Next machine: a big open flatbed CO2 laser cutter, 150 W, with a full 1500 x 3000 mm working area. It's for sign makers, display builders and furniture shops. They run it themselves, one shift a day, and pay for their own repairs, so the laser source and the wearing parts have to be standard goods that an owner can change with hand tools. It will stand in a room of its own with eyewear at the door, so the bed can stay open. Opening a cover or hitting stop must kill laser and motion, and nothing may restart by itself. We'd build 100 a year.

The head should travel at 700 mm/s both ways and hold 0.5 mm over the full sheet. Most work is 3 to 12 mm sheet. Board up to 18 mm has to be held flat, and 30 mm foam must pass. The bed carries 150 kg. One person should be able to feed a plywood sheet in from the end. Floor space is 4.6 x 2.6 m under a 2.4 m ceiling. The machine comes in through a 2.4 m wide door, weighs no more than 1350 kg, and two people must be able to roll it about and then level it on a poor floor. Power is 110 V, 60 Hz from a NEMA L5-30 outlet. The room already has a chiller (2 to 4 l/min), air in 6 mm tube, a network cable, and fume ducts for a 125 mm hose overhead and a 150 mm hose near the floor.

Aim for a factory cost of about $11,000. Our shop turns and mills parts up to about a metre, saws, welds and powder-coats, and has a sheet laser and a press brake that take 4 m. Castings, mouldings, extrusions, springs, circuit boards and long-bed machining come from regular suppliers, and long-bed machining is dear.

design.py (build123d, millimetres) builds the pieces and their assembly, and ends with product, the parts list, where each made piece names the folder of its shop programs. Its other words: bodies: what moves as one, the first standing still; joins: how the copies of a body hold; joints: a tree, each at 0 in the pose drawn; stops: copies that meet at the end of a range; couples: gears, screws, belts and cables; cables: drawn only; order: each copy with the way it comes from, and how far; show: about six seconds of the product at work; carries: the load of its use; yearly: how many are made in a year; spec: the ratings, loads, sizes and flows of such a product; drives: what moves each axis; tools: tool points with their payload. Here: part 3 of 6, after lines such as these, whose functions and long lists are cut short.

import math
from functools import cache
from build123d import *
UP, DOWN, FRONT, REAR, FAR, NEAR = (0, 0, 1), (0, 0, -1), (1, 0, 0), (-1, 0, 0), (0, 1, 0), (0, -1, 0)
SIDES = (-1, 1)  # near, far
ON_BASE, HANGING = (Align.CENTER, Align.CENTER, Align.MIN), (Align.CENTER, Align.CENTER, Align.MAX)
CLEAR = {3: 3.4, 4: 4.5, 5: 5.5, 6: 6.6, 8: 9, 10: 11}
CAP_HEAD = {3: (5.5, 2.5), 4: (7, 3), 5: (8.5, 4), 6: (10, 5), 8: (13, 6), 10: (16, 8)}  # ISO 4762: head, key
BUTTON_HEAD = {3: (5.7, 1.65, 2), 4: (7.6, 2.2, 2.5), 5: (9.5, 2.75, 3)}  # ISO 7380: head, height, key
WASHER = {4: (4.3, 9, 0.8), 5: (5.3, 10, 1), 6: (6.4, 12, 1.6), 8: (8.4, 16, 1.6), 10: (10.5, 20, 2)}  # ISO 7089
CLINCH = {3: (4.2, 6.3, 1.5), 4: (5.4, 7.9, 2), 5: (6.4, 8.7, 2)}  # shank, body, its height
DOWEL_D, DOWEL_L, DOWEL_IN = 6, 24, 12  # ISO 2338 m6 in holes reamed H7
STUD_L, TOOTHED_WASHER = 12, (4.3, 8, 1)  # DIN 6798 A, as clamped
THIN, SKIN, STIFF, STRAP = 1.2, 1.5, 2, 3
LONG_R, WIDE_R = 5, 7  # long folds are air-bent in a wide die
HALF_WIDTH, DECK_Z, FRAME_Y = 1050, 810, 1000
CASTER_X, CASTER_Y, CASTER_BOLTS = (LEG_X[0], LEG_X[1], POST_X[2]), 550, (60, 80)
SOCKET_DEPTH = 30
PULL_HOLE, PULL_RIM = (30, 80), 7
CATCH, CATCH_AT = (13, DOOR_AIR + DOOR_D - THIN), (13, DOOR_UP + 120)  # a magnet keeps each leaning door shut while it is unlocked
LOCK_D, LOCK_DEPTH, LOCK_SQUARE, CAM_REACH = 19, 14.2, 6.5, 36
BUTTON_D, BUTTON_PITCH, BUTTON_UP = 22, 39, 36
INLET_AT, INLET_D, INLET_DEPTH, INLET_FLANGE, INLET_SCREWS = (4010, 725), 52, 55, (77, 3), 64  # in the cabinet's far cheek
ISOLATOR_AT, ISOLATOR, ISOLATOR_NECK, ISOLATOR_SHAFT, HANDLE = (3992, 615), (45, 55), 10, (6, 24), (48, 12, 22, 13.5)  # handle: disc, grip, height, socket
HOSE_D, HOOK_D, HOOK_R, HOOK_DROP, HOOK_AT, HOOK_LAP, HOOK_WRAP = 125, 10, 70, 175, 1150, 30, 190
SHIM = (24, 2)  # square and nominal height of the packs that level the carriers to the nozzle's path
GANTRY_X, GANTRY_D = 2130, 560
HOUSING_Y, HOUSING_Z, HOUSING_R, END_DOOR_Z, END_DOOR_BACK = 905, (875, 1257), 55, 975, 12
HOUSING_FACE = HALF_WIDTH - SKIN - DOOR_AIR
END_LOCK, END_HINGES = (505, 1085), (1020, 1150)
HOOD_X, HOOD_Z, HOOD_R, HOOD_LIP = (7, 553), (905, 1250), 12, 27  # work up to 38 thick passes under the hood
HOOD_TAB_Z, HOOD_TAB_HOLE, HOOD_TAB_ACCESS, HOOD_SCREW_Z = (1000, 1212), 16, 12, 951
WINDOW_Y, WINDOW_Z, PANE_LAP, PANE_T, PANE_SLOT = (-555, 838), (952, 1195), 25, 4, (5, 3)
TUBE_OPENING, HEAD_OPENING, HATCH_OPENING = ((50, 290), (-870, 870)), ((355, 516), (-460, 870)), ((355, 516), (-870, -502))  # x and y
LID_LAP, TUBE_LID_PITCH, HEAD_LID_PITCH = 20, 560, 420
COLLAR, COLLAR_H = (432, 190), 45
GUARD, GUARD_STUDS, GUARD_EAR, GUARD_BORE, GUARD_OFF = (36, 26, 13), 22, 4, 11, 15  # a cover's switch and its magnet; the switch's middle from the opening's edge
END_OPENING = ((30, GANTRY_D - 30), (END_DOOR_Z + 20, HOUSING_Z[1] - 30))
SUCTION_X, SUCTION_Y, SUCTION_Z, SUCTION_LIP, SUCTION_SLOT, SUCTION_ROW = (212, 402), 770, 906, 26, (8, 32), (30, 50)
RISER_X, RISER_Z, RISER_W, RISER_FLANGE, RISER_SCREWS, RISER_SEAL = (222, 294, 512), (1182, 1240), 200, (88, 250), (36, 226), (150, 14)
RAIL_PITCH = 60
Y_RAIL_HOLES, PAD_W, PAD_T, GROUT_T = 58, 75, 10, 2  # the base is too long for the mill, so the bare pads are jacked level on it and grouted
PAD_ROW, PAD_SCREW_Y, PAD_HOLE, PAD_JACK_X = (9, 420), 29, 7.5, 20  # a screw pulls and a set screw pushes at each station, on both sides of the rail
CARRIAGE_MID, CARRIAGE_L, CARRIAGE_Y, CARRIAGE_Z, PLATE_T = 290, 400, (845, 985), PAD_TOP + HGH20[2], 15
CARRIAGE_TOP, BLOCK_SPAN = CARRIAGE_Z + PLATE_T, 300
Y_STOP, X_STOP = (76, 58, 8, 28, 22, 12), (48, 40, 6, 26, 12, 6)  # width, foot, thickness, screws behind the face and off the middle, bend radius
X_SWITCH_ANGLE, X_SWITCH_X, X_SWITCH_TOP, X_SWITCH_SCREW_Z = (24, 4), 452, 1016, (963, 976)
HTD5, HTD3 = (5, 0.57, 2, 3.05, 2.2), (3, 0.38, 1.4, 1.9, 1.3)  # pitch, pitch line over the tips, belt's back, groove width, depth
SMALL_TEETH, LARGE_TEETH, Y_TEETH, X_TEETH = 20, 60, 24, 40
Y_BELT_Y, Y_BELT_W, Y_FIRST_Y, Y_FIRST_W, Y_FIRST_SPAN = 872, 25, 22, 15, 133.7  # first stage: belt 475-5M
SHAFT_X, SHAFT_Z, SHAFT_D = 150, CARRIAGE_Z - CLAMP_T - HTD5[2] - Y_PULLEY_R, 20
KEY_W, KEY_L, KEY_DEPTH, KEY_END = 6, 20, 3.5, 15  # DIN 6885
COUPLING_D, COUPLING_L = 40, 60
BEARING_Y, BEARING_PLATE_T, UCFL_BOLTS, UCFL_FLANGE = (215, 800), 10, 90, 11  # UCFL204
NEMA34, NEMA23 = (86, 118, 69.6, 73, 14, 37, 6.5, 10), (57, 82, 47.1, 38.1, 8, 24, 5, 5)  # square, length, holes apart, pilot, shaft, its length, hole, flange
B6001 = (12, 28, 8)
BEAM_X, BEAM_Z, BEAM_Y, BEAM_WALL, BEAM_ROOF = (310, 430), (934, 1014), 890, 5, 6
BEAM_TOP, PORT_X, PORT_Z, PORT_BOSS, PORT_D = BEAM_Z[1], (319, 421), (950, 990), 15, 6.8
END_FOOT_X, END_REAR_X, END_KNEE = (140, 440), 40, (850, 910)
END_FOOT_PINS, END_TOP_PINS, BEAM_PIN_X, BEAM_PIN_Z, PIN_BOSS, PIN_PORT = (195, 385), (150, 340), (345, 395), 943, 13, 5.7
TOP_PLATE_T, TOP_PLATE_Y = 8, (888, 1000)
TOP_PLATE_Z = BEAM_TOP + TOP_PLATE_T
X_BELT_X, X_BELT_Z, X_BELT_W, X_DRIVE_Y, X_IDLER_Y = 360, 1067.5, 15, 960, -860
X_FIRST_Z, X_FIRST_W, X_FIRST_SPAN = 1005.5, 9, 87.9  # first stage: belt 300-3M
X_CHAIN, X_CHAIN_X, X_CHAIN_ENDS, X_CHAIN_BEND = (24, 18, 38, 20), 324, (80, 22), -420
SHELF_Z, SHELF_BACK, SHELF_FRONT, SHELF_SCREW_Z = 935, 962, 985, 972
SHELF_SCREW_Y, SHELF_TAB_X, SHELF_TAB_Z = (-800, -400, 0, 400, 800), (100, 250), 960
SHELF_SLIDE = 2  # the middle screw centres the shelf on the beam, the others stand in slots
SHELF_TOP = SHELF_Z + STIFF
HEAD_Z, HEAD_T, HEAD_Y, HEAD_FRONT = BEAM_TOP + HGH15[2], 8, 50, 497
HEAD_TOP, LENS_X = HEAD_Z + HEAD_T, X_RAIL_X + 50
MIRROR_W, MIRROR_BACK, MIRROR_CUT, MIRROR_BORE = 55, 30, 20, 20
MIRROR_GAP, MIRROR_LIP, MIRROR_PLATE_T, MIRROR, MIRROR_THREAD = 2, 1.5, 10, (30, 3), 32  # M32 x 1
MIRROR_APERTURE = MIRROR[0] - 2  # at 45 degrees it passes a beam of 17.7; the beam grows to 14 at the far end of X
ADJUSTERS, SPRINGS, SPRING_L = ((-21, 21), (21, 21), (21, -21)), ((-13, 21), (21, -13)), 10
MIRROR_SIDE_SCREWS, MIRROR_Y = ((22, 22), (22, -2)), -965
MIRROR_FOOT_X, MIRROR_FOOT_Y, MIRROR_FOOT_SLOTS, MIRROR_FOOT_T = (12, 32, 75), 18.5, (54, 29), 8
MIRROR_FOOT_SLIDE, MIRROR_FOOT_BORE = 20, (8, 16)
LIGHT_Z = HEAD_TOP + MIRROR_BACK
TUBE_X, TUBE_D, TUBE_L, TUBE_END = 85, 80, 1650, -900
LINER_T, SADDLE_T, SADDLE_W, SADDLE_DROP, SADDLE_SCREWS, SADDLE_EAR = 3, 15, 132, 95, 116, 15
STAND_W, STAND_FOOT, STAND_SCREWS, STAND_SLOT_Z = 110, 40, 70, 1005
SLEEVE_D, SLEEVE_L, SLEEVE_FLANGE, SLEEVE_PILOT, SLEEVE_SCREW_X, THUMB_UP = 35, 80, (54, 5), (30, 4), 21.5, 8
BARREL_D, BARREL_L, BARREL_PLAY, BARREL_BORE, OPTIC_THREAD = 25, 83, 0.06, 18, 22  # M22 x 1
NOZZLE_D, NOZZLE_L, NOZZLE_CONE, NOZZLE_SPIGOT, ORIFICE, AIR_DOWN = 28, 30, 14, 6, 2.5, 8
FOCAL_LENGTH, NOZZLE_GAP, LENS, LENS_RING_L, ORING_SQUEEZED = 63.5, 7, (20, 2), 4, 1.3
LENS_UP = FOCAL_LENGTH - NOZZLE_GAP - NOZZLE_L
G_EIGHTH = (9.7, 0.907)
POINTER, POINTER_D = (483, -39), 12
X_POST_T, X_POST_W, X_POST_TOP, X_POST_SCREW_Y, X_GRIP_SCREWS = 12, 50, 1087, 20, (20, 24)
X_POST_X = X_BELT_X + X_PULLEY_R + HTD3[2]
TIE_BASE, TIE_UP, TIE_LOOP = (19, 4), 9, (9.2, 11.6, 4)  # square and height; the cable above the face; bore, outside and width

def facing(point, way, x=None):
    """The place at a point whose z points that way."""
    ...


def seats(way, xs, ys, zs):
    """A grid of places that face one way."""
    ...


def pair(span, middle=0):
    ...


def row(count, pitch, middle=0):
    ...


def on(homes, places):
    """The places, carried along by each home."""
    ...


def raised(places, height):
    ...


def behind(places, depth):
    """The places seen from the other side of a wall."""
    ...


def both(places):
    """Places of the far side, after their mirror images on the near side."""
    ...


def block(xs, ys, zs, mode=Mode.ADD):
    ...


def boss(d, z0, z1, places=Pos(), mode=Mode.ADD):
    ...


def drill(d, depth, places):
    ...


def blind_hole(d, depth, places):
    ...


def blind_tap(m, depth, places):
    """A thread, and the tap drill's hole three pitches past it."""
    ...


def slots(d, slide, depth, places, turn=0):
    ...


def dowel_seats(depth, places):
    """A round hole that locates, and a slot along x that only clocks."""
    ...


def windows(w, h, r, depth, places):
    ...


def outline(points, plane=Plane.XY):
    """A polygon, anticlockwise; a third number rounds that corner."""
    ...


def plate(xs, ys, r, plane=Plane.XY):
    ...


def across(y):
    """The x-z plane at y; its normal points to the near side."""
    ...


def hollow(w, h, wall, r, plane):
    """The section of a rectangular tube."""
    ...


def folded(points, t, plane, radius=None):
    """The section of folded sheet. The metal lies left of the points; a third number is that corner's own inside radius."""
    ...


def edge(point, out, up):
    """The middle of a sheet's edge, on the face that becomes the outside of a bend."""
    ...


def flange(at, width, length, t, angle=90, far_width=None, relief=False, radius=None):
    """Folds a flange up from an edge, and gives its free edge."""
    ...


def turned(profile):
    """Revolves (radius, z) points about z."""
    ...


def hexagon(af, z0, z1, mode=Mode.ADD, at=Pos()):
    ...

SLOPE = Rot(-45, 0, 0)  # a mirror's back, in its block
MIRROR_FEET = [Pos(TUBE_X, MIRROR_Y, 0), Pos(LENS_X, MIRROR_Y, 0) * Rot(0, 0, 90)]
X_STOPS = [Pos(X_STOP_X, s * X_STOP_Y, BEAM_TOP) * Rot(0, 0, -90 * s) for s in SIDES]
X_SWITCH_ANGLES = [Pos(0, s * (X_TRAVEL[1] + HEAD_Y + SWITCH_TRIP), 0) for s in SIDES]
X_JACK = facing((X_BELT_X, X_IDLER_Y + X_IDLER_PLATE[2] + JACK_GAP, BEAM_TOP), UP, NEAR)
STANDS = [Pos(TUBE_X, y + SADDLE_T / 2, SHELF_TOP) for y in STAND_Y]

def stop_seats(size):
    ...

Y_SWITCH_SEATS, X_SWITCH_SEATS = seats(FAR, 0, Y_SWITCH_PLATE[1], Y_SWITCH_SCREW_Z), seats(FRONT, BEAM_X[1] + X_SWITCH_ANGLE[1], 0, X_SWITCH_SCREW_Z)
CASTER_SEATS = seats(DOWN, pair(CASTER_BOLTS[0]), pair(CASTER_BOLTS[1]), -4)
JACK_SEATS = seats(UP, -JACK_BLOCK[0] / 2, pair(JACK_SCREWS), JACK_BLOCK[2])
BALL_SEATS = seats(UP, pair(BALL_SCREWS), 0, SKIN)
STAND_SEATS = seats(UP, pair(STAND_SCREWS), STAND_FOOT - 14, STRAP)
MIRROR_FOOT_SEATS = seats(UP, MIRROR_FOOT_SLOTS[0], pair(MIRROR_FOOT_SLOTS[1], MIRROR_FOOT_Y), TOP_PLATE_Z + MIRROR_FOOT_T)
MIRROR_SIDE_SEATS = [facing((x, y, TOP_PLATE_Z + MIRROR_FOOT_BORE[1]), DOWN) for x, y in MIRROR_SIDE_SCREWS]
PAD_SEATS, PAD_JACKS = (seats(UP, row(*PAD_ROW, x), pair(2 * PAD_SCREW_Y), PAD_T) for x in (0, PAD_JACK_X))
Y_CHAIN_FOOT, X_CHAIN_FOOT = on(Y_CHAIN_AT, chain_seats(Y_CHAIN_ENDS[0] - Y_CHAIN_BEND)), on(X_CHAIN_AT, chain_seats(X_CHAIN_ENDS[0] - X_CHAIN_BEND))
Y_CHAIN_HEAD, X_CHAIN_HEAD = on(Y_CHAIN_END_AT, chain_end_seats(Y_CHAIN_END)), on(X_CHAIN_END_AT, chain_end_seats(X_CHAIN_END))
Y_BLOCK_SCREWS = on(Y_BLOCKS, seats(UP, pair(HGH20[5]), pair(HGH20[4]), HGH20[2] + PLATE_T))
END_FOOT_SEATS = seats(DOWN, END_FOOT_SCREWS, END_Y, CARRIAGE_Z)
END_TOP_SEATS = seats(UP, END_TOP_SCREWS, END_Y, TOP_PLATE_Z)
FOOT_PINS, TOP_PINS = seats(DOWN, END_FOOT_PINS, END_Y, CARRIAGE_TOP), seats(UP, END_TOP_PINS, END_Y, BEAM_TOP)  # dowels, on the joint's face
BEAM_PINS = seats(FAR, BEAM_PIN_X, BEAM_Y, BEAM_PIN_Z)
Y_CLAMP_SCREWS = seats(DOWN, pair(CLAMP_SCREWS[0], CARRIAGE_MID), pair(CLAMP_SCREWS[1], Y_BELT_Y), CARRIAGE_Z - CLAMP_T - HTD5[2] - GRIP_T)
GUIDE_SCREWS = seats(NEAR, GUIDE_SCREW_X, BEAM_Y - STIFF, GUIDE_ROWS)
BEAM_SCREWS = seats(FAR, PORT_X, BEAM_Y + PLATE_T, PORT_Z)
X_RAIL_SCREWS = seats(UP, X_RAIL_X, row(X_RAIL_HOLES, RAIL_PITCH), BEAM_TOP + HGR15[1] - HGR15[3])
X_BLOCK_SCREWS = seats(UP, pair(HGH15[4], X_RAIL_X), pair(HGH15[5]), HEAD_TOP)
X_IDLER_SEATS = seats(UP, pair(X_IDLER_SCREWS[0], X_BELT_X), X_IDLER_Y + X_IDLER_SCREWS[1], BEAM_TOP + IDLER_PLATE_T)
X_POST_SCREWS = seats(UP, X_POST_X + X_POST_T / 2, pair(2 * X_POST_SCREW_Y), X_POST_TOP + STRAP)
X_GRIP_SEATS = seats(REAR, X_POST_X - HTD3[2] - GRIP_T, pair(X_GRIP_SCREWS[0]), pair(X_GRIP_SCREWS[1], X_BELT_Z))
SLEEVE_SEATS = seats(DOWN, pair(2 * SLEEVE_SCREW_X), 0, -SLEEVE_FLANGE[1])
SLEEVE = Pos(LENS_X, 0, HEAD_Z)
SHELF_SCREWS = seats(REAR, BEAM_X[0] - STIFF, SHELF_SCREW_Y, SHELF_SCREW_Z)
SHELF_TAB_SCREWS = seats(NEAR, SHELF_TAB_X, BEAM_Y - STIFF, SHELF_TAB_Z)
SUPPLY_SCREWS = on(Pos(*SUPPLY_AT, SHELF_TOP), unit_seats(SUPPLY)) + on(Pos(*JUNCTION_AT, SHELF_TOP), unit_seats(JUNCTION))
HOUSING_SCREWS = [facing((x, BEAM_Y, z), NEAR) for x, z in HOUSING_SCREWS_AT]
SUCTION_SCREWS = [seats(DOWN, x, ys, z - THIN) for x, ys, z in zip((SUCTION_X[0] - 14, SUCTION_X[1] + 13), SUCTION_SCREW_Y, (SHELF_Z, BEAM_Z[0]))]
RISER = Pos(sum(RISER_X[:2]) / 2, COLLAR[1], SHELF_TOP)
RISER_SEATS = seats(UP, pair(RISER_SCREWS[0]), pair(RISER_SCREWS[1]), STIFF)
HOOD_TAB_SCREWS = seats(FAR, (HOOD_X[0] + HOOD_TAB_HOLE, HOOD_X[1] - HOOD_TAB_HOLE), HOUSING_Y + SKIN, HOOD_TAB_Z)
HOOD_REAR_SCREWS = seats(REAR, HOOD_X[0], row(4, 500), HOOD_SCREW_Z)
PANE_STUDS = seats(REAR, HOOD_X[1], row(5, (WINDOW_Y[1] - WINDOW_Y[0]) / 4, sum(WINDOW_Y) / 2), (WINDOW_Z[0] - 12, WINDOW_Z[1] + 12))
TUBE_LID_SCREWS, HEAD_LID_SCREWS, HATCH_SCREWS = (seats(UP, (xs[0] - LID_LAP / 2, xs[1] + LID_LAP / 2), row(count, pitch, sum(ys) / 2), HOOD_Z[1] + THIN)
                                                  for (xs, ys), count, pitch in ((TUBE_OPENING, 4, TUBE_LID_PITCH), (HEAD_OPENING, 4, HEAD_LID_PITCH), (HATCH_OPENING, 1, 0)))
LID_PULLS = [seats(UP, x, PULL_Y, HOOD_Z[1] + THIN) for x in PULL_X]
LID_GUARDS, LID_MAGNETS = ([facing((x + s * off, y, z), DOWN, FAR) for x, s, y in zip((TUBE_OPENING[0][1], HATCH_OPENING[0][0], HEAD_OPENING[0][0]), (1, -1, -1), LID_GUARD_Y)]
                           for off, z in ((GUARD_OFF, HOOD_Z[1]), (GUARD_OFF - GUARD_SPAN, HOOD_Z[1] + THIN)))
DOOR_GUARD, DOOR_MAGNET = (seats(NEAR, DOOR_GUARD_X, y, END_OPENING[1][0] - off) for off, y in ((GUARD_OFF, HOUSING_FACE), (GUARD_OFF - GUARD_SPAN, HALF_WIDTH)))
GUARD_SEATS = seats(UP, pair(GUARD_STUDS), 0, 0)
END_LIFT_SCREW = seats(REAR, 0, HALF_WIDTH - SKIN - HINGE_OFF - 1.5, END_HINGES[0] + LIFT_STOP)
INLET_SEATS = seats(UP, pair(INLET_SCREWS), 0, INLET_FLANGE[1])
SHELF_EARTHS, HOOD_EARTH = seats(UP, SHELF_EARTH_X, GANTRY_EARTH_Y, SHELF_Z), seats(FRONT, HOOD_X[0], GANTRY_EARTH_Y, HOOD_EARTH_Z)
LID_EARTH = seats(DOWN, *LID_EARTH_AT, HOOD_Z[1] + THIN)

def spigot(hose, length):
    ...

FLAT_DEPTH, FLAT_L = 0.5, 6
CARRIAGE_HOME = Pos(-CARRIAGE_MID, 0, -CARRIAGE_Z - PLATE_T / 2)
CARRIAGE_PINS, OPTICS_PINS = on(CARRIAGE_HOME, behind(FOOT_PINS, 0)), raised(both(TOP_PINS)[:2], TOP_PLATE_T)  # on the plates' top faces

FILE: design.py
def make_carriage_plate():
    with BuildPart() as carriage:
        extrude(plate(pair(CARRIAGE_L), CARRIAGE_Y, 6), PLATE_T / 2, both=True)
        drill(CLEAR[5], PLATE_T, on(CARRIAGE_HOME, Y_BLOCK_SCREWS))
        drill(CLEAR[8], PLATE_T, on(CARRIAGE_HOME, END_FOOT_SEATS))
        drill(4, 50, on(CARRIAGE_HOME, Y_CLAMP_SCREWS))
        drill(5, 50, on(CARRIAGE_HOME, Y_CHAIN_HEAD))
        dowel_seats(PLATE_T, CARRIAGE_PINS)
    return carriage.part


def end_plate_blank(allowance=0):
    low, high = CARRIAGE_TOP - allowance, BEAM_TOP + allowance
    with BuildPart() as blank:
        extrude(outline([(END_FOOT_X[0], low), (END_FOOT_X[1], low), (END_FOOT_X[1], high), (END_REAR_X, high),
                         (END_REAR_X, END_KNEE[1], 20), (END_FOOT_X[0], END_KNEE[0], 30)], across(BEAM_Y)), -PLATE_T)
    return blank.part


def make_end_plate():
    with BuildPart() as end:
        add(end_plate_blank())
        drill(CLEAR[8], PLATE_T, BEAM_SCREWS)
        drill(CLEAR[5], PLATE_T, HOUSING_SCREWS)
        drill(5, STIFF + PLATE_T, SHELF_TAB_SCREWS + GUIDE_SCREWS)
        blind_tap(8, 18, raised(END_FOOT_SEATS, -PLATE_T))
        blind_tap(6, 14, raised(END_TOP_SEATS, -TOP_PLATE_T))
        blind_hole(DOWEL_D, DOWEL_L - 4, FOOT_PINS + TOP_PINS)
        dowel_seats(PLATE_T, raised(BEAM_PINS, PLATE_T))
    return end.part


def beam_section():
    """An extrusion with a thick roof, four screw ports and two dowel ports."""
    with BuildSketch() as section:
        add(plate(BEAM_X, BEAM_Z, 2))
        add(plate((BEAM_X[0] + BEAM_WALL, BEAM_X[1] - BEAM_WALL), (BEAM_Z[0] + BEAM_WALL, BEAM_TOP - BEAM_ROOF), 2), mode=Mode.SUBTRACT)
        with Locations(*[(x, z) for x in PORT_X for z in PORT_Z]):
            Circle(PORT_BOSS / 2)
            Circle(PORT_D / 2, mode=Mode.SUBTRACT)
        with Locations(*[(x, BEAM_PIN_Z) for x in BEAM_PIN_X]):
            Circle(PIN_BOSS / 2)
            Circle(PIN_PORT / 2, mode=Mode.SUBTRACT)
    return section.sketch


def make_beam():
    with BuildPart() as beam:
        extrude(Plane.XZ * beam_section(), BEAM_Y, both=True)
        drill(8, PLATE_T + 24, both(BEAM_SCREWS))
        drill(4, 16, X_RAIL_SCREWS)
        drill(4, 2 + BEAM_ROOF, X_CHAIN_FOOT)
        drill(5, 21, X_IDLER_SEATS + on(X_JACK, JACK_SEATS))
        drill(6, X_STOP[2] + BEAM_ROOF, on(X_STOPS, stop_seats(X_STOP)))
        drill(5, X_SWITCH_ANGLE[1] + BEAM_WALL, on(X_SWITCH_ANGLES, X_SWITCH_SEATS))
        drill(4, THIN + BEAM_WALL, SUCTION_SCREWS[1])
        drill(DOWEL_D, DOWEL_IN + 3, both(BEAM_PINS))
        drill(5, STIFF + BEAM_WALL, SHELF_SCREWS)
    return beam.part


RISER_WAY = (RISER_X[1] - RISER_X[0] - 4 * THIN, RISER_W - 4 * THIN)


def make_tube_shelf():
    back, mid = HOOD_X[0] + SKIN, sum(SHELF_TAB_X) / 2
    with BuildPart() as shelf:
        extrude(folded([(back, SHELF_BACK), (back, SHELF_Z), (BEAM_X[0], SHELF_Z), (BEAM_X[0], SHELF_FRONT)], STIFF, Plane.XZ), BEAM_Y - 2 * STIFF, both=True)
        for s in SIDES:
            flange(edge((mid, s * (BEAM_Y - 2 * STIFF), SHELF_Z), (0, s, 0), UP), 200, 36, STIFF)
        drill(CLEAR[5], STIFF, [at for at in SHELF_SCREWS if at.position.Y == 0] + both(SHELF_TAB_SCREWS))
        slots(CLEAR[5], SHELF_SLIDE, STIFF, [at for at in SHELF_SCREWS if at.position.Y != 0])
        drill(CLINCH[4][0], 6, SUPPLY_SCREWS + HOOD_REAR_SCREWS + on(STANDS, STAND_SEATS) + on(RISER, RISER_SEATS) + SUCTION_SCREWS[0])
        windows(*RISER_WAY, 3, STIFF, RISER)
        drill(4, STIFF, behind(SHELF_EARTHS, 0))
    return shelf.part


def make_tube_stand():
    slot = STAND_SLOT_Z - SHELF_TOP
    with BuildPart() as stand:
        extrude(folded([(0, slot + 22), (0, 0), (STAND_FOOT, 0)], STRAP, Plane.YZ), STAND_W / 2, both=True)
        slots(CLEAR[5], 20, STRAP, seats(FAR, pair(STAND_SCREWS), STRAP, slot), 90)
        drill(CLEAR[4], STRAP, STAND_SEATS)
    return stand.part


def make_tube_saddle():
    with BuildPart() as saddle:
        extrude(outline([(-SADDLE_W / 2, -0.5), (-SADDLE_W / 2, -40, 10), (-STAND_W / 2, -SADDLE_DROP, 5), (STAND_W / 2, -SADDLE_DROP, 5),
                         (SADDLE_W / 2, -40, 10), (SADDLE_W / 2, -0.5)], Plane.XZ), SADDLE_T / 2, both=True)
        drill(TUBE_D + 2 * LINER_T, SADDLE_T, seats(FAR, 0, SADDLE_T / 2, 0))
        drill(5, SADDLE_T, seats(FAR, pair(STAND_SCREWS), SADDLE_T / 2, STAND_SLOT_Z - LIGHT_Z))
        blind_tap(5, 16, seats(UP, pair(SADDLE_SCREWS), 0, -0.5))
    return saddle.part


def make_tube_cap():
    with BuildPart() as cap:
        with BuildSketch(Plane.XZ):
            Circle(TUBE_D / 2 + LINER_T + 9)
            Rectangle(SADDLE_W, 2 * SADDLE_EAR + 1)
            Circle(TUBE_D / 2 + LINER_T, mode=Mode.SUBTRACT)
            split(bisect_by=Plane.ZX.offset(0.5))
        extrude(amount=SADDLE_T / 2, both=True)
        drill(CLEAR[5], SADDLE_EAR, seats(UP, pair(SADDLE_SCREWS), 0, SADDLE_EAR + 0.5))
    return cap.part


def make_optics_plate():
    with BuildPart() as bench:
        extrude(plate((TUBE_X - 20, LENS_X + 20), [-y for y in TOP_PLATE_Y[::-1]], 6, Plane.XY.offset(BEAM_TOP)), TOP_PLATE_T)
        drill(CLEAR[6], TOP_PLATE_T, both(END_TOP_SEATS))
        dowel_seats(TOP_PLATE_T, OPTICS_PINS)
        drill(5, MIRROR_FOOT_T + TOP_PLATE_T, on(MIRROR_FEET, MIRROR_FOOT_SEATS))
    return bench.part


MIRROR_FOOT_H = LIGHT_Z - MIRROR_W / 2 - TOP_PLATE_Z


def make_mirror_foot():
    home = Pos(0, 0, -TOP_PLATE_Z)
    with BuildPart() as foot:
        extrude(plate(MIRROR_FOOT_X[::2], pair(MIRROR_W, MIRROR_FOOT_Y), 1), MIRROR_FOOT_H)
        block(MIRROR_FOOT_X[1:], pair(MIRROR_W, MIRROR_FOOT_Y), (MIRROR_FOOT_T, MIRROR_FOOT_H), Mode.SUBTRACT)
        slots(CLEAR[5], MIRROR_FOOT_SLIDE, MIRROR_FOOT_T, on(home, MIRROR_FOOT_SEATS))
        drill(CLEAR[4], MIRROR_FOOT_H, on(home, MIRROR_SIDE_SEATS))
        boss(MIRROR_FOOT_BORE[0], 0, MIRROR_FOOT_BORE[1], on(home, MIRROR_SIDE_SEATS), Mode.SUBTRACT)
    return foot.part


MIRROR_FACE = -MIRROR_GAP - MIRROR_LIP  # the block's slope, in front of the mirror's face
MIRROR_REAR = MIRROR_PLATE_T - MIRROR_LIP


def make_mirror_block():
    low = MIRROR_FACE * math.sqrt(2) - MIRROR_CUT
    with BuildPart() as prism:
        extrude(outline([(-MIRROR_BACK, -MIRROR_BACK), (MIRROR_CUT, -MIRROR_BACK), (MIRROR_CUT, low), (low, MIRROR_CUT), (-MIRROR_BACK, MIRROR_CUT)], Plane.YZ), MIRROR_W / 2, both=True)
        drill(MIRROR_BORE, 2 * MIRROR_BACK, [facing((0, -MIRROR_BACK, 0), NEAR), facing((0, 0, -MIRROR_BACK), DOWN)])
        blind_tap(4, 9, seats(DOWN, pair(2 * SLEEVE_SCREW_X), 0, -MIRROR_BACK))
        blind_tap(4, 9, [facing((-MIRROR_W / 2, -x, -y), REAR) for x, y in MIRROR_SIDE_SCREWS])
        blind_tap(3, 9, [SLOPE * Pos(x, y, MIRROR_FACE) for x, y in SPRINGS])
    return prism.part


RING_THREAD_L = 6


def make_mirror_plate():
    with BuildPart() as holder:
        extrude(plate(pair(MIRROR_W), pair(MIRROR_W), 2, Plane.XY.offset(MIRROR_REAR)), -MIRROR_PLATE_T)
        for d, depth in ((MIRROR_THREAD, RING_THREAD_L), (MIRROR_THREAD - 1, MIRROR_REAR), (MIRROR_APERTURE, MIRROR_PLATE_T)):
            drill(d, depth, Pos(0, 0, MIRROR_REAR))
        drill(4, MIRROR_PLATE_T, [Pos(x, y, MIRROR_REAR) for x, y in ADJUSTERS])
        drill(CLEAR[3], MIRROR_PLATE_T, [Pos(x, y, MIRROR_REAR) for x, y in SPRINGS])
    return holder.part


def ring_profile(thread, bore, length):
    return [(bore / 2, 0), (thread / 2 - 0.6, 0), (thread / 2, 0.6), (thread / 2, length - 0.6), (thread / 2 - 0.6, length), (bore / 2, length)]


MIRROR_RING, LENS_RING = (MIRROR_THREAD, 20, 6), (OPTIC_THREAD, 16, LENS_RING_L)


def threaded_ring(thread, bore, length):
    """A retaining ring with two blind holes for a pin spanner."""
    with BuildPart() as ring:
        turned(ring_profile(thread, bore, length))
        blind_hole(1.5, 2.5, seats(UP, pair((thread + bore) / 2 - 0.5), 0, length))
    return ring.part


def make_mirror_ring():
    return threaded_ring(*MIRROR_RING)


def make_lens_ring():
    return threaded_ring(*LENS_RING)


ADJUSTER, THUMB_SCREW = (4, 22, 9, 7), (5, 10, 12, 7)  # thread, its length, knob, its height


def knob_profile(m, length, knob, height):
    return [(0, 0), (m / 2 - 0.6, 0), (m / 2, 0.6), (m / 2, length), (knob / 2, length), (knob / 2, length + height), (0, length + height)]


def make_adjuster():
    with BuildPart() as screw:
        turned(knob_profile(*ADJUSTER))
    return screw.part


def make_thumb_screw():
    with BuildPart() as screw:
        turned(knob_profile(*THUMB_SCREW))
    return screw.part


SPRING_D, SPRING_WIRE, SPRING_FREE, SPRING_COILS = 5.4, 0.8, 12, 6


def make_mirror_spring():
    with BuildPart() as spring:
        boss(SPRING_D, 0, SPRING_L)
        boss(SPRING_D - 2 * SPRING_WIRE, 0, SPRING_L, mode=Mode.SUBTRACT)
    return spring.part


def make_head_plate():
    with BuildPart() as head:
        extrude(plate((X_POST_X, HEAD_FRONT), pair(2 * HEAD_Y), 3, Plane.XY.offset(HEAD_Z)), HEAD_T)
        drill(SLEEVE_PILOT[0], HEAD_T, Pos(LENS_X, 0, HEAD_TOP))
        drill(POINTER_D + 0.1, HEAD_T, Pos(*POINTER, HEAD_TOP))
        drill(3, HEAD_FRONT - POINTER[0], seats(FRONT, HEAD_FRONT, POINTER[1], HEAD_Z + HEAD_T / 2))
        drill(CLEAR[4], 20, X_BLOCK_SCREWS + on(SLEEVE, SLEEVE_SEATS))
        drill(4, 50, X_POST_SCREWS)
    return head.part


def make_x_clamp_post():
    with BuildPart() as post:
        extrude(plate((X_POST_X, X_POST_X + X_POST_T), pair(X_POST_W), 1, Plane.XY.offset(HEAD_TOP)), X_POST_TOP - HEAD_TOP)
        drill(CLEAR[4], 50, X_POST_SCREWS)
        drill(3, 20, X_GRIP_SEATS)
    return post.part


def make_x_chain_arm():
    with BuildPart() as arm:
        extrude(plate((X_CHAIN_X + X_CHAIN[0] / 2 + 2, X_POST_X + X_POST_T + 2), pair(X_POST_W + 6), 3, Plane.XY.offset(X_POST_TOP)), STRAP)
        drill(CLEAR[4], STRAP, X_POST_SCREWS)
        drill(CLINCH[4][0], 2 + STRAP, X_CHAIN_HEAD)
    return arm.part


SLEEVE_PROFILE = [(BARREL_D / 2 + 0.5, -SLEEVE_L), (SLEEVE_D / 2 - 0.5, -SLEEVE_L), (SLEEVE_D / 2, 0.5 - SLEEVE_L), (SLEEVE_D / 2, -SLEEVE_FLANGE[1]),
                  (SLEEVE_FLANGE[0] / 2, -SLEEVE_FLANGE[1]), (SLEEVE_FLANGE[0] / 2, 0), (SLEEVE_PILOT[0] / 2 - 0.03, 0), (SLEEVE_PILOT[0] / 2 - 0.03, SLEEVE_PILOT[1]),
                  (BARREL_D / 2, SLEEVE_PILOT[1]), (BARREL_D / 2, 0.5 - SLEEVE_L)]


def make_sleeve():
    with BuildPart() as sleeve:
        turned(SLEEVE_PROFILE)
        drill(CLEAR[4], SLEEVE_FLANGE[1], SLEEVE_SEATS)
        drill(THUMB_SCREW[0], SLEEVE_D / 2, seats(NEAR, 0, -SLEEVE_D / 2, THUMB_UP - SLEEVE_L))
    return sleeve.part


BARREL_R, BARREL_THREAD_L, LENS_SEAT = (BARREL_D - BARREL_PLAY) / 2, LENS_UP - 1, LENS_UP + LENS[1]
BARREL_PROFILE = [(OPTIC_THREAD / 2, 0), (BARREL_R, 0), (BARREL_R, BARREL_L - 0.5), (BARREL_R - 0.5, BARREL_L), (BARREL_BORE / 2, BARREL_L), (BARREL_BORE / 2, LENS_SEAT),
                  (OPTIC_THREAD / 2 - 0.5, LENS_SEAT), (OPTIC_THREAD / 2 - 0.5, BARREL_THREAD_L), (OPTIC_THREAD / 2, BARREL_THREAD_L)]


def make_lens_barrel():
    with BuildPart() as barrel:
        turned(BARREL_PROFILE)
    return barrel.part


NOZZLE_RELIEF, NOZZLE_DRILLS = 2, ((14, -14), (8, -21), (6, -27))  # drill, where its full size ends; the steps clear the cone of a 14 mm beam
NOZZLE_PROFILE = [(ORIFICE / 2, -NOZZLE_L), (3, -NOZZLE_L), (NOZZLE_D / 2, NOZZLE_CONE - NOZZLE_L), (NOZZLE_D / 2, 0), (OPTIC_THREAD / 2 - 0.8, 0),
                  (OPTIC_THREAD / 2 - 0.8, NOZZLE_RELIEF), (OPTIC_THREAD / 2, NOZZLE_RELIEF), (OPTIC_THREAD / 2, NOZZLE_SPIGOT - 0.6), (OPTIC_THREAD / 2 - 0.6, NOZZLE_SPIGOT),
                  (ORIFICE / 2, NOZZLE_SPIGOT)]


def make_nozzle():
    with BuildPart() as nozzle:
        turned(NOZZLE_PROFILE)
        for d, z in NOZZLE_DRILLS:
            turned_out = outline([(0, z - 0.3 * d), (d / 2, z), (d / 2, NOZZLE_SPIGOT), (0, NOZZLE_SPIGOT)], Plane.XZ)
            revolve(turned_out, Axis.Z, mode=Mode.SUBTRACT)
        drill(G_EIGHTH[0], NOZZLE_D / 2, seats(FRONT, NOZZLE_D / 2, 0, -AIR_DOWN))
    return nozzle.part


# Hood and end housings

def housing_outline(plane, x=0, z=HOUSING_Z[0]):
    return outline([(x, z), (GANTRY_D, z), (GANTRY_D, HOUSING_Z[1], HOUSING_R), (x, HOUSING_Z[1], HOUSING_R)], plane)


def make_housing_wall():
    with BuildPart() as wall:
        extrude(housing_outline(across(HOUSING_Y)), -SKIN)
        extrude(outline([(38, 1008, 8), (215, 1008, 8), (215, 932, 8), (GANTRY_D - 38, 932, 8), (GANTRY_D - 38, 1225, 25), (38, 1225, 25)], across(HOUSING_Y)), -SKIN, mode=Mode.SUBTRACT)
        drill(CLINCH[5][0], PLATE_T + SKIN, HOUSING_SCREWS)
        drill(CLEAR[5], SKIN, HOOD_TAB_SCREWS)
    return wall.part

@cache
def make_housing_wrap():
    r = HOUSING_R - SKIN
    with BuildPart() as wrap:
        extrude(folded([(GANTRY_D, HOUSING_Z[0]), (GANTRY_D, HOUSING_Z[1], r), (0, HOUSING_Z[1], r), (0, HOUSING_Z[0])], SKIN, across(HOUSING_FACE - SKIN)), HOUSING_FACE - HOUSING_Y - 2 * SKIN)
        drill(CLINCH[4][0], SKIN, END_LIFT_SCREW)
    return wrap.part


def make_near_housing_wrap():
    with BuildPart() as wrap:
        add(make_housing_wrap())
        mirror(about=Plane.XZ, mode=Mode.REPLACE)
    return wrap.part


def make_housing_floor():
    with BuildPart() as floor:
        block((SKIN, GANTRY_D - SKIN), (HOUSING_Y + SKIN, HOUSING_FACE - SKIN), (HOUSING_Z[0], HOUSING_Z[0] + SKIN))
    return floor.part


def make_housing_face():
    with BuildPart() as face:
        extrude(housing_outline(across(HOUSING_FACE)), SKIN)
        extrude(plate(*END_OPENING, 25, across(HOUSING_FACE)), SKIN, mode=Mode.SUBTRACT)
        drill(HOOD_TAB_ACCESS, SKIN, raised(HOOD_TAB_SCREWS, HOUSING_FACE - HOUSING_Y - SKIN))  # for the driver; the door covers them
        drill(4, SKIN, behind(on(DOOR_GUARD, GUARD_SEATS), 0))
    return face.part


def make_end_door():
    with BuildPart() as door:
        extrude(housing_outline(across(HALF_WIDTH), -END_DOOR_BACK, END_DOOR_Z), SKIN)
        drill(LOCK_D + 0.3, SKIN, seats(FAR, END_LOCK[0], HALF_WIDTH, END_LOCK[1]))
        drill(4, SKIN, behind(on(DOOR_MAGNET, GUARD_SEATS), 0))
    return door.part


def make_hood():
    (rear, front), (low, top) = HOOD_X, HOOD_Z
    with BuildPart() as hood:
        extrude(folded([(front - HOOD_LIP, low), (front, low), (front, top, HOOD_R), (rear, top, HOOD_R), (rear, low)], SKIN, Plane.XZ, LONG_R), HOUSING_Y - 0.5, both=True)
        for s in SIDES:
            for x, inward in ((rear, FRONT), (front, REAR)):
                flange(edge((x, s * (HOUSING_Y - 2 * SKIN), sum(HOOD_TAB_Z) / 2), (0, s, 0), inward), HOOD_TAB_Z[1] - HOOD_TAB_Z[0] + 30, 24, SKIN, relief=True)
        extrude(plate(WINDOW_Y, WINDOW_Z, 3, Plane.YZ.offset(front)), -SKIN, mode=Mode.SUBTRACT)
        for opening in (TUBE_OPENING, HEAD_OPENING, HATCH_OPENING):
            extrude(plate(*opening, 8, Plane.XY.offset(top)), -SKIN, mode=Mode.SUBTRACT)
        drill(CLINCH[4][0], THIN + SKIN, TUBE_LID_SCREWS + HEAD_LID_SCREWS + HATCH_SCREWS)
        drill(CLINCH[5][0], 2 * SKIN, both(HOOD_TAB_SCREWS))
        drill(CLEAR[4], SKIN, HOOD_REAR_SCREWS)
        drill(4, SKIN, behind(PANE_STUDS + HOOD_EARTH + on(LID_GUARDS, GUARD_SEATS), 0))
    return hood.part


def make_window():
    """Slots let the acrylic grow with heat."""
    with BuildPart() as pane:
        extrude(plate(*[(a - PANE_LAP, b + PANE_LAP) for a, b in (WINDOW_Y, WINDOW_Z)], 5, Plane.YZ.offset(HOOD_X[1] - SKIN)), -PANE_T)
        slots(*PANE_SLOT, SKIN + PANE_T, behind(PANE_STUDS, 0))
    return pane.part


def lid(opening, screws, pulls, studs=()):
    with BuildPart() as cover:
        extrude(plate(*[(a - LID_LAP, b + LID_LAP) for a, b in opening], 6, Plane.XY.offset(HOOD_Z[1])), THIN)
        drill(CLEAR[4], THIN, screws)
        windows(*PULL_HOLE, 6, THIN, pulls)
        if studs:
            drill(4, THIN, behind(studs, 0))
    return cover.part


def make_tube_lid():
    return lid(TUBE_OPENING, TUBE_LID_SCREWS, LID_PULLS[0], on(LID_MAGNETS[0], GUARD_SEATS) + LID_EARTH)


def make_head_lid():
    with BuildPart() as cover:
        add(lid(HEAD_OPENING, HEAD_LID_SCREWS, LID_PULLS[1][1:], on(LID_MAGNETS[2], GUARD_SEATS)))
        drill(HOSE_D - 1 - 2 * SKIN, THIN, Pos(*COLLAR, HOOD_Z[1] + THIN))
    return cover.part


def make_focus_hatch():
    """It comes off by hand, which cuts drives and laser; the head is parked under it, and the nozzle is let down onto a gauge block to set the focus."""
    return lid(HATCH_OPENING, HATCH_SCREWS, LID_PULLS[1][0], on(LID_MAGNETS[1], GUARD_SEATS))


def make_hose_collar():
    return spigot(HOSE_D, COLLAR_H)


def make_suction_duct():
    """A shallow channel, shut above by shelf and beam, with a row of slots just behind the nozzle."""
    (rear, front), shelf, beam = SUCTION_X, SHELF_Z - THIN, BEAM_Z[0] - THIN
    with BuildPart() as duct:
        extrude(folded([(rear - SUCTION_LIP, shelf), (rear, shelf), (rear, SUCTION_Z), (front, SUCTION_Z), (front, beam), (front + SUCTION_LIP, beam)], THIN, Plane.XZ, 2 * THIN), SUCTION_Y, both=True)
        for s in SIDES:
            flange(edge(((rear + front) / 2, s * SUCTION_Y, SUCTION_Z), (0, s, 0), UP), front - rear - 8 * THIN, beam - SUCTION_Z - 2 * THIN, THIN)
        slots(*SUCTION_SLOT, THIN, seats(DOWN, front - 34, row(*SUCTION_ROW), SUCTION_Z))
        drill(CLEAR[4], THIN, SUCTION_SCREWS[0] + SUCTION_SCREWS[1])
    return duct.part


def make_riser_flange():
    with BuildPart() as foot:
        extrude(plate(pair(RISER_FLANGE[0]), pair(RISER_FLANGE[1]), 4), STIFF)
        windows(*RISER_WAY, 3, STIFF, Pos(0, 0, STIFF))
        drill(CLEAR[4], STIFF, RISER_SEATS)
    return foot.part


RISER_OUTER = [(RISER_X[2], RISER_Z[0] + THIN), (RISER_X[2], RISER_Z[1]), (RISER_X[0], RISER_Z[1]), (RISER_X[0], SHELF_TOP + STIFF)]
RISER_INNER = [(RISER_X[1], SHELF_TOP + STIFF), (RISER_X[1], RISER_Z[0]), (RISER_X[2], RISER_Z[0])]


def make_riser_side():
    with BuildPart() as side:
        extrude(outline([*RISER_INNER, *RISER_OUTER[1:]], Plane.XZ), -THIN)
    return side.part


def make_riser_back():
    with BuildPart() as back:
        extrude(folded(RISER_OUTER, THIN, Plane.XZ), RISER_W / 2 - THIN, both=True)
        drill(HOSE_D - 1 - 2 * SKIN, THIN, Pos(COLLAR[0], 0, RISER_Z[1]))
    return back.part


def make_riser_front():
    with BuildPart() as front:
        extrude(folded(RISER_INNER, THIN, Plane.XZ), RISER_W / 2 - THIN, both=True)
    return front.part


# Bought parts

@cache
def make_cap_screw(m, length):
    with BuildPart() as screw:
        boss(CAP_HEAD[m][0], 0, m)
        boss(m, -length, 0)
        hexagon(CAP_HEAD[m][1], m / 2, m, Mode.SUBTRACT)
    return screw.part


@cache
def make_button_screw(m, length):
    head, height, key = BUTTON_HEAD[m]
    with BuildPart() as screw:
        turned([(0, -length), (m / 2, -length), (m / 2, 0), (head / 2, 0), (head / 2, 0.15 * height), (0.2 * head, height), (0, height)])
    return screw.part


@cache
def make_round(d, z0, z1, bore=0):
    """Set screws, studs, washers, stand-offs and the like."""
    with BuildPart() as part:
        boss(d, z0, z1)
        if bore:
            boss(bore, z0, z1, mode=Mode.SUBTRACT)
    return part.part


def make_washer(m):
    return make_round(WASHER[m][1], 0, WASHER[m][2], WASHER[m][0])


@cache
def make_nut(m, af, height):
    with BuildPart() as nut:
        hexagon(af, 0, height)
        drill(m, height, Pos(0, 0, height))
    return nut.part


@cache
def make_clinch_nut(m):
    shank, body, height = CLINCH[m]
    with BuildPart() as nut:
        turned([(m / 2, -0.9), (shank / 2, -0.9), (shank / 2, 0), (body / 2, 0), (body / 2, height), (m / 2, height)])
    return nut.part


def make_hatch_screw():
    with BuildPart() as screw:
        turned([(0, -8), (2, -8), (2, 0), (8, 0), (8, 3.5, 0.5), (0, 3.5)])
    return screw.part


def make_tapping_screw():
    with BuildPart() as screw:
        turned([(0, -9.5), (0.4, -9.5), (2.1, -6.1), (2.1, 0), (4, 0), (4, 2), (2.6, 3.5), (0, 3.5)])
    return screw.part


def make_pad_grout():
    with BuildPart() as grout:
        Box(Y_RAIL_HOLES * RAIL_PITCH, PAD_W, GROUT_T, align=HANGING)
        drill(PAD_HOLE, PAD_T + GROUT_T, PAD_SEATS + PAD_JACKS)
    return grout.part


def make_shim():
    with BuildPart() as shim:
        Box(SHIM[0], SHIM[0], SHIM[1], align=ON_BASE)
        slots(CLEAR[5], SHIM[0], SHIM[1], Pos(0, SHIM[0] / 2, SHIM[1]), 90)
    return shim.part


def make_o_ring():
    with BuildPart() as ring:
        Torus(9.25, 0.75)
    return ring.part


def make_mains_inlet():
    """NEMA L5-30 flanged inlet, with covered terminals."""
    with BuildPart() as inlet:
        boss(INLET_FLANGE[0], 0, INLET_FLANGE[1])
        boss(INLET_D, -INLET_DEPTH, 0)
        drill(INLET_D - 4, 28, Pos(0, 0, INLET_FLANGE[1]))
        with Locations((0, 0, INLET_FLANGE[1] - 28)), PolarLocations(12.5, 3):
            Box(1.8, 10, 23, align=ON_BASE)
        drill(CLEAR[4], INLET_FLANGE[1], INLET_SEATS)
    return inlet.part


def make_isolator():
    """A rotary switch behind the sheet, with a neck for a 22 mm hole."""
    with BuildPart() as switch:
        extrude(plate(pair(ISOLATOR[0]), pair(ISOLATOR[0]), 4), -ISOLATOR[1])
        boss(BUTTON_D, 0, ISOLATOR_NECK)
        Box(ISOLATOR_SHAFT[0], ISOLATOR_SHAFT[0], ISOLATOR_SHAFT[1], align=ON_BASE)
        drill(3, 10, Pos(0, 0, ISOLATOR_SHAFT[1]))
    return switch.part


def make_isolator_handle():
    with BuildPart() as handle:
        boss(HANDLE[0], 0, 8)
        extrude(plate(pair(HANDLE[0] - 2), pair(HANDLE[1]), 4), HANDLE[2])
        Box(ISOLATOR_SHAFT[0] + 0.1, ISOLATOR_SHAFT[0] + 0.1, HANDLE[3], align=ON_BASE, mode=Mode.SUBTRACT)
        drill(CLEAR[3], HANDLE[2], Pos(0, 0, HANDLE[2]))
        drill(7, HANDLE[1], seats(FAR, 14, HANDLE[1] / 2, 14))  # for a padlock
    return handle.part


def make_guard_unit():
    """A coded magnetic switch, and its magnet in the same case."""
    with BuildPart() as unit:
        extrude(plate(pair(GUARD[0]), pair(GUARD[1]), 2), GUARD[2])
        with Locations(*raised(GUARD_SEATS, GUARD[2])):
            CounterBoreHole(CLEAR[4] / 2, GUARD_BORE / 2, GUARD[2] - GUARD_EAR, GUARD[2])
    return unit.part


def make_door_catch():
    with BuildPart() as catch:
        boss(CATCH[0], CATCH[1] - 4.5, CATCH[1])
        boss(6, 0, CATCH[1])
        drill(3, 6, facing((0, 0, 0), DOWN))
    return catch.part


def make_grommet(hole, sheet):
    """A push-in grommet: a rim on one side of the sheet, a tapered lip on the other."""
    r = hole / 2
    with BuildPart() as grommet:
        turned([(r - 3, -sheet - 3), (r - 0.5, -sheet - 3), (r + 1, -sheet), (r, -sheet), (r, 0), (r + 3, 0), (r + 3, 2), (r - 3, 2)])
    return grommet.part


def make_data_socket():
    """An RJ45 coupler for a 22 mm hole."""
    with BuildPart() as socket:
        turned([(0, -SOCKET_DEPTH), (10, -SOCKET_DEPTH), (10, -14), (BUTTON_D / 2, -14), (BUTTON_D / 2, 0), (14, 0), (14, 3), (0, 3)])
        windows(12, 10, 0.5, 14, Pos(0, 0, 3))
    return socket.part


def make_toothed_washer():
    bore, outside, height = TOOTHED_WASHER
    with BuildPart() as washer:
        add(make_round(outside, 0, height, bore))
        with PolarLocations(outside / 2, 11):
            Box(1.6, 0.6, height, align=ON_BASE, mode=Mode.SUBTRACT)
    return washer.part


def make_cable_tie():
    """A tie along x on its adhesive base. The loop is drawn at one size for every cable"""
    with BuildPart() as tie:
        extrude(plate(pair(TIE_BASE[0]), pair(TIE_BASE[0]), 2), TIE_BASE[1])
        boss(TIE_LOOP[1], *pair(TIE_LOOP[2]), facing((0, 0, TIE_UP), FRONT))
        boss(TIE_LOOP[0], *pair(TIE_LOOP[2]), facing((0, 0, TIE_UP), FRONT), Mode.SUBTRACT)
    return tie.part


def make_tube_plug(w, h, wall, r):
    with BuildPart() as plug:
        extrude(plate(pair(w), pair(h), r), 3)
        extrude(hollow(w - 2 * wall + 0.06, h - 2 * wall + 0.06, 1.5, 2.5, Plane.XY), -9)
    return plug.part


def make_key():
    with BuildPart() as key:
        with BuildSketch():
            SlotOverall(KEY_L, KEY_W)
        extrude(amount=KEY_W)
    return key.part


FOOT_STUD = (22, 105)


def make_levelling_foot():
    with BuildPart() as foot:
        turned([(0, 0), (52, 0), (52, 14, 5), (18, FOOT_STUD[0]), (10, FOOT_STUD[0]), (10, FOOT_STUD[1]), (0, FOOT_STUD[1])])
        hexagon(30, FOOT_STUD[0], FOOT_STUD[0] + 10)
    return foot.part


WHEEL = facing((45, 0, -90), FAR)


def make_caster():
    """Heavy-duty swivel caster, 140 high, with the standard 100 x 85 top plate on 80 x 60 holes"""
    with BuildPart() as caster:
        extrude(plate(pair(CASTER_BOLTS[0] + 25), pair(CASTER_BOLTS[1] + 20), 8), -4)
        boss(75, -22, -4)
        for y in (-23, 27):
            extrude(outline([(-20, -20), (33, -102, 10), (62, -102, 10), (20, -20)], across(y)), 4)
        boss(12, -27, 27, WHEEL)
        drill(CLEAR[8], 4, CASTER_SEATS)
    return caster.part


def make_caster_wheel():
    with BuildPart() as wheel:
        turned([(6.1, -22.8), (20, -22.8), (20, -14), (38, -14), (38, -18.5), (50, -18.5, 5), (50, 18.5, 5), (38, 18.5), (38, 14), (20, 14), (20, 22.8), (6.1, 22.8)])
    return wheel.part


BALL_D, BALL_UP = 19, 13


def make_ball_cup():
    with BuildPart() as cup:
        extrude(outline([(-38, 0, 5), (0, -21, 16), (38, 0, 5), (0, 21, 16)]), SKIN)
        turned([(0, 0), (16, 0), (16, 14, 3), (9, 17), (0, 17)])
        with Locations((0, 0, BALL_UP)):
            Sphere(BALL_D / 2 + 0.1, mode=Mode.SUBTRACT)
        drill(4.6, SKIN, BALL_SEATS)
    return cup.part


def make_ball():
    with BuildPart() as ball:
        Sphere(BALL_D / 2)
    return ball.part


def rail_section(rail, play=0):
    w, h = rail[0] / 2 + play, rail[1] + play
    side = [(w, -play), (w, 0.3 * rail[1] + play), (w - 2.5, 0.45 * rail[1] + play), (w - 2.5, 0.6 * rail[1] - play), (w, 0.75 * rail[1] - play), (w, h - 1), (w - 1, h)]
    return outline([*side, *[(-y, z) for y, z in side[::-1]]], Plane.YZ)


def make_rail(rail, holes):
    with BuildPart() as guide:
        extrude(rail_section(rail), holes * RAIL_PITCH / 2, both=True)
        with Locations(*seats(UP, row(holes, RAIL_PITCH), 0, rail[1])):
            CounterBoreHole(rail[4] / 2, rail[2] / 2, rail[3], rail[1])
    return guide.part


def block_seats(size):
    return seats(UP, pair(size[5]), pair(size[4]), size[2])


def make_block(rail, size):
    width, length, height, gap = size[:4]
    with BuildPart() as runner:
        block(pair(length - 24), pair(width), (gap, height))
        block(pair(length), pair(width - 2), (gap, height - 1))  # end caps and wipers
        extrude(rail_section(rail, 0.04), length, both=True, mode=Mode.SUBTRACT)
        drill(size[6], size[6] + 2, block_seats(size))
    return runner.part


def make_buffer(size):
    d, length, stud, stud_l = size
    with BuildPart() as buffer:
        turned([(0, -stud_l), (stud / 2, -stud_l), (stud / 2, 0), (d / 2, 0), (d / 2, length, 2), (0, length)])
    return buffer.part


def make_motor(size):
    square, length, screws, pilot, shaft, _, hole, flange_t = size
    relief = square - screws + 2 * hole
    with BuildPart() as motor:
        block(pair(square), pair(square), (-length, 0))
        chamfer(motor.edges().filter_by(Axis.Z), square / 20)
        with Locations(*seats(UP, pair(square), pair(square), -flange_t)):
            Box(relief, relief, length, align=HANGING, mode=Mode.SUBTRACT)
        boss(pilot, 0, 1.6)
        boss(14, 0, 8, seats(REAR, -square / 2, 0, 14 - length))
        drill(shaft + 0.1, length - 8, Pos(0, 0, 1.6))
        drill(hole, flange_t, seats(UP, pair(screws), pair(screws), 0))
    return motor.part


def make_motor_shaft(size):
    length, shaft, out = size[1], size[4], size[5]
    with BuildPart() as rotor:
        boss(shaft, 10 - length, out)
        block((shaft / 2 - FLAT_DEPTH, shaft), pair(shaft), (2, out), Mode.SUBTRACT)
    return rotor.part


# teeth, belt, its width, bore, hub, its length, set screw, keyed
PULLEYS = {"Y motor pulley": (SMALL_TEETH, HTD5, Y_FIRST_W, NEMA34[4], 26, 10, 5, False), "Y reducer pulley": (LARGE_TEETH, HTD5, Y_FIRST_W, SHAFT_D, 36, 12, 5, True),
           "Y pulley": (Y_TEETH, HTD5, Y_BELT_W, SHAFT_D, 32, 12, 5, True), "X motor pulley": (SMALL_TEETH, HTD3, X_FIRST_W, NEMA23[4], 18, 8, 4, False),
           "X reducer pulley": (LARGE_TEETH, HTD3, X_FIRST_W, B6001[0], 24, 8, 4, False), "X pulley": (X_TEETH, HTD3, X_BELT_W, B6001[0], 24, 8, 4, False)}


def tip_radius(name):
    teeth, belt = PULLEYS[name][:2]
    return teeth * belt[0] / (2 * math.pi) - belt[1]


def pulley_face(name):
    _, belt, width = PULLEYS[name][:3]
    return width / 2 + 1 + (1.5 if belt is HTD5 else 1)


def pulley_screw(name):
    """Where the set screw's tip bears."""
    _, _, _, bore, _, hub_l, _, keyed = PULLEYS[name]
    return facing((bore / 2 - (0 if keyed else FLAT_DEPTH), 0, pulley_face(name) + hub_l / 2), FRONT)


def keyway(length):
    block(pair(KEY_W + 0.04), (0, SHAFT_D / 2 + 2.8), pair(2 * length), Mode.SUBTRACT)


def make_pulley(name):
    teeth, belt, width, bore, hub, hub_l, m, keyed = PULLEYS[name]
    r, face = tip_radius(name), pulley_face(name)
    with BuildPart() as pulley:
        with BuildSketch():
            Circle(r)
            with PolarLocations(r + 1 - belt[4] + belt[3] / 2, teeth):
                SlotCenterToCenter(2, belt[3], mode=Mode.SUBTRACT)
        extrude(amount=width / 2 + 1, both=True)
        for s in SIDES:
            boss(2 * r + 5, *sorted((s * (width / 2 + 1), s * face)))
        boss(hub, face, face + hub_l)
        drill(bore + 0.02, 100, Pos(0, 0, 50))
        boss(m, -1, hub, pulley_screw(name), Mode.SUBTRACT)
        if keyed:
            keyway(50)
    return pulley.part


def make_belt(first, second, span, belt, width):
    """A timing belt round two wheels. Its teeth are left off, and the long belts, which are cut lengths, are drawn endless"""
    lean = math.asin((first - second) / span)
    with BuildPart() as loop:
        with BuildSketch():
            for grow, mode in ((belt[2], Mode.ADD), (0, Mode.SUBTRACT)):
                a, b = (Vector(math.sin(lean), math.cos(lean)) * (r + grow) for r in (first, second))
                with BuildLine() as rim:
                    ThreePointArc(a, (-first - grow, 0), (a.X, -a.Y))
                    Line((a.X, -a.Y), (span + b.X, -b.Y))
                    ThreePointArc((span + b.X, -b.Y), (span + second + grow, 0), (span + b.X, b.Y))
                    Line((span + b.X, b.Y), a)
                make_face(mode=mode)
        extrude(amount=width / 2, both=True)
    return loop.part


COUPLING_SCREWS = seats(FRONT, SHAFT_D / 2, 0, pair(COUPLING_L / 2))
INSERT_SCREW = facing((SHAFT_D / 2, 0, 29.5), FRONT)
UCFL_SEATS = seats(UP, pair(UCFL_BOLTS), 0, UCFL_FLANGE)


def make_coupling():
    with BuildPart() as coupling:
        add(make_round(COUPLING_D, -COUPLING_L / 2, COUPLING_L / 2, SHAFT_D + 0.02))
        keyway(COUPLING_L)
        boss(5, -1, COUPLING_D, COUPLING_SCREWS, Mode.SUBTRACT)
    return coupling.part


def make_flange_bearing():
    with BuildPart() as housing:
        extrude(outline([(-68, 0, 11), (0, -34, 30), (68, 0, 11), (0, 34, 30)]), UCFL_FLANGE)
        boss(58, 0, 25.5)
        drill(30, 25.5, Pos(0, 0, 25.5))
        boss(36, 8, 22, mode=Mode.SUBTRACT)
        drill(12, UCFL_FLANGE, UCFL_SEATS)
    return housing.part


def make_bearing_insert():
    with BuildPart() as ring:
        turned([(SHAFT_D / 2, 2.3), (14.8, 2.3), (14.8, 8.04), (17.96, 8.04), (17.96, 21.96), (14.8, 21.96), (14.8, 33.3), (SHAFT_D / 2, 33.3)])
        boss(5, -1, 10, INSERT_SCREW, Mode.SUBTRACT)
    return ring.part
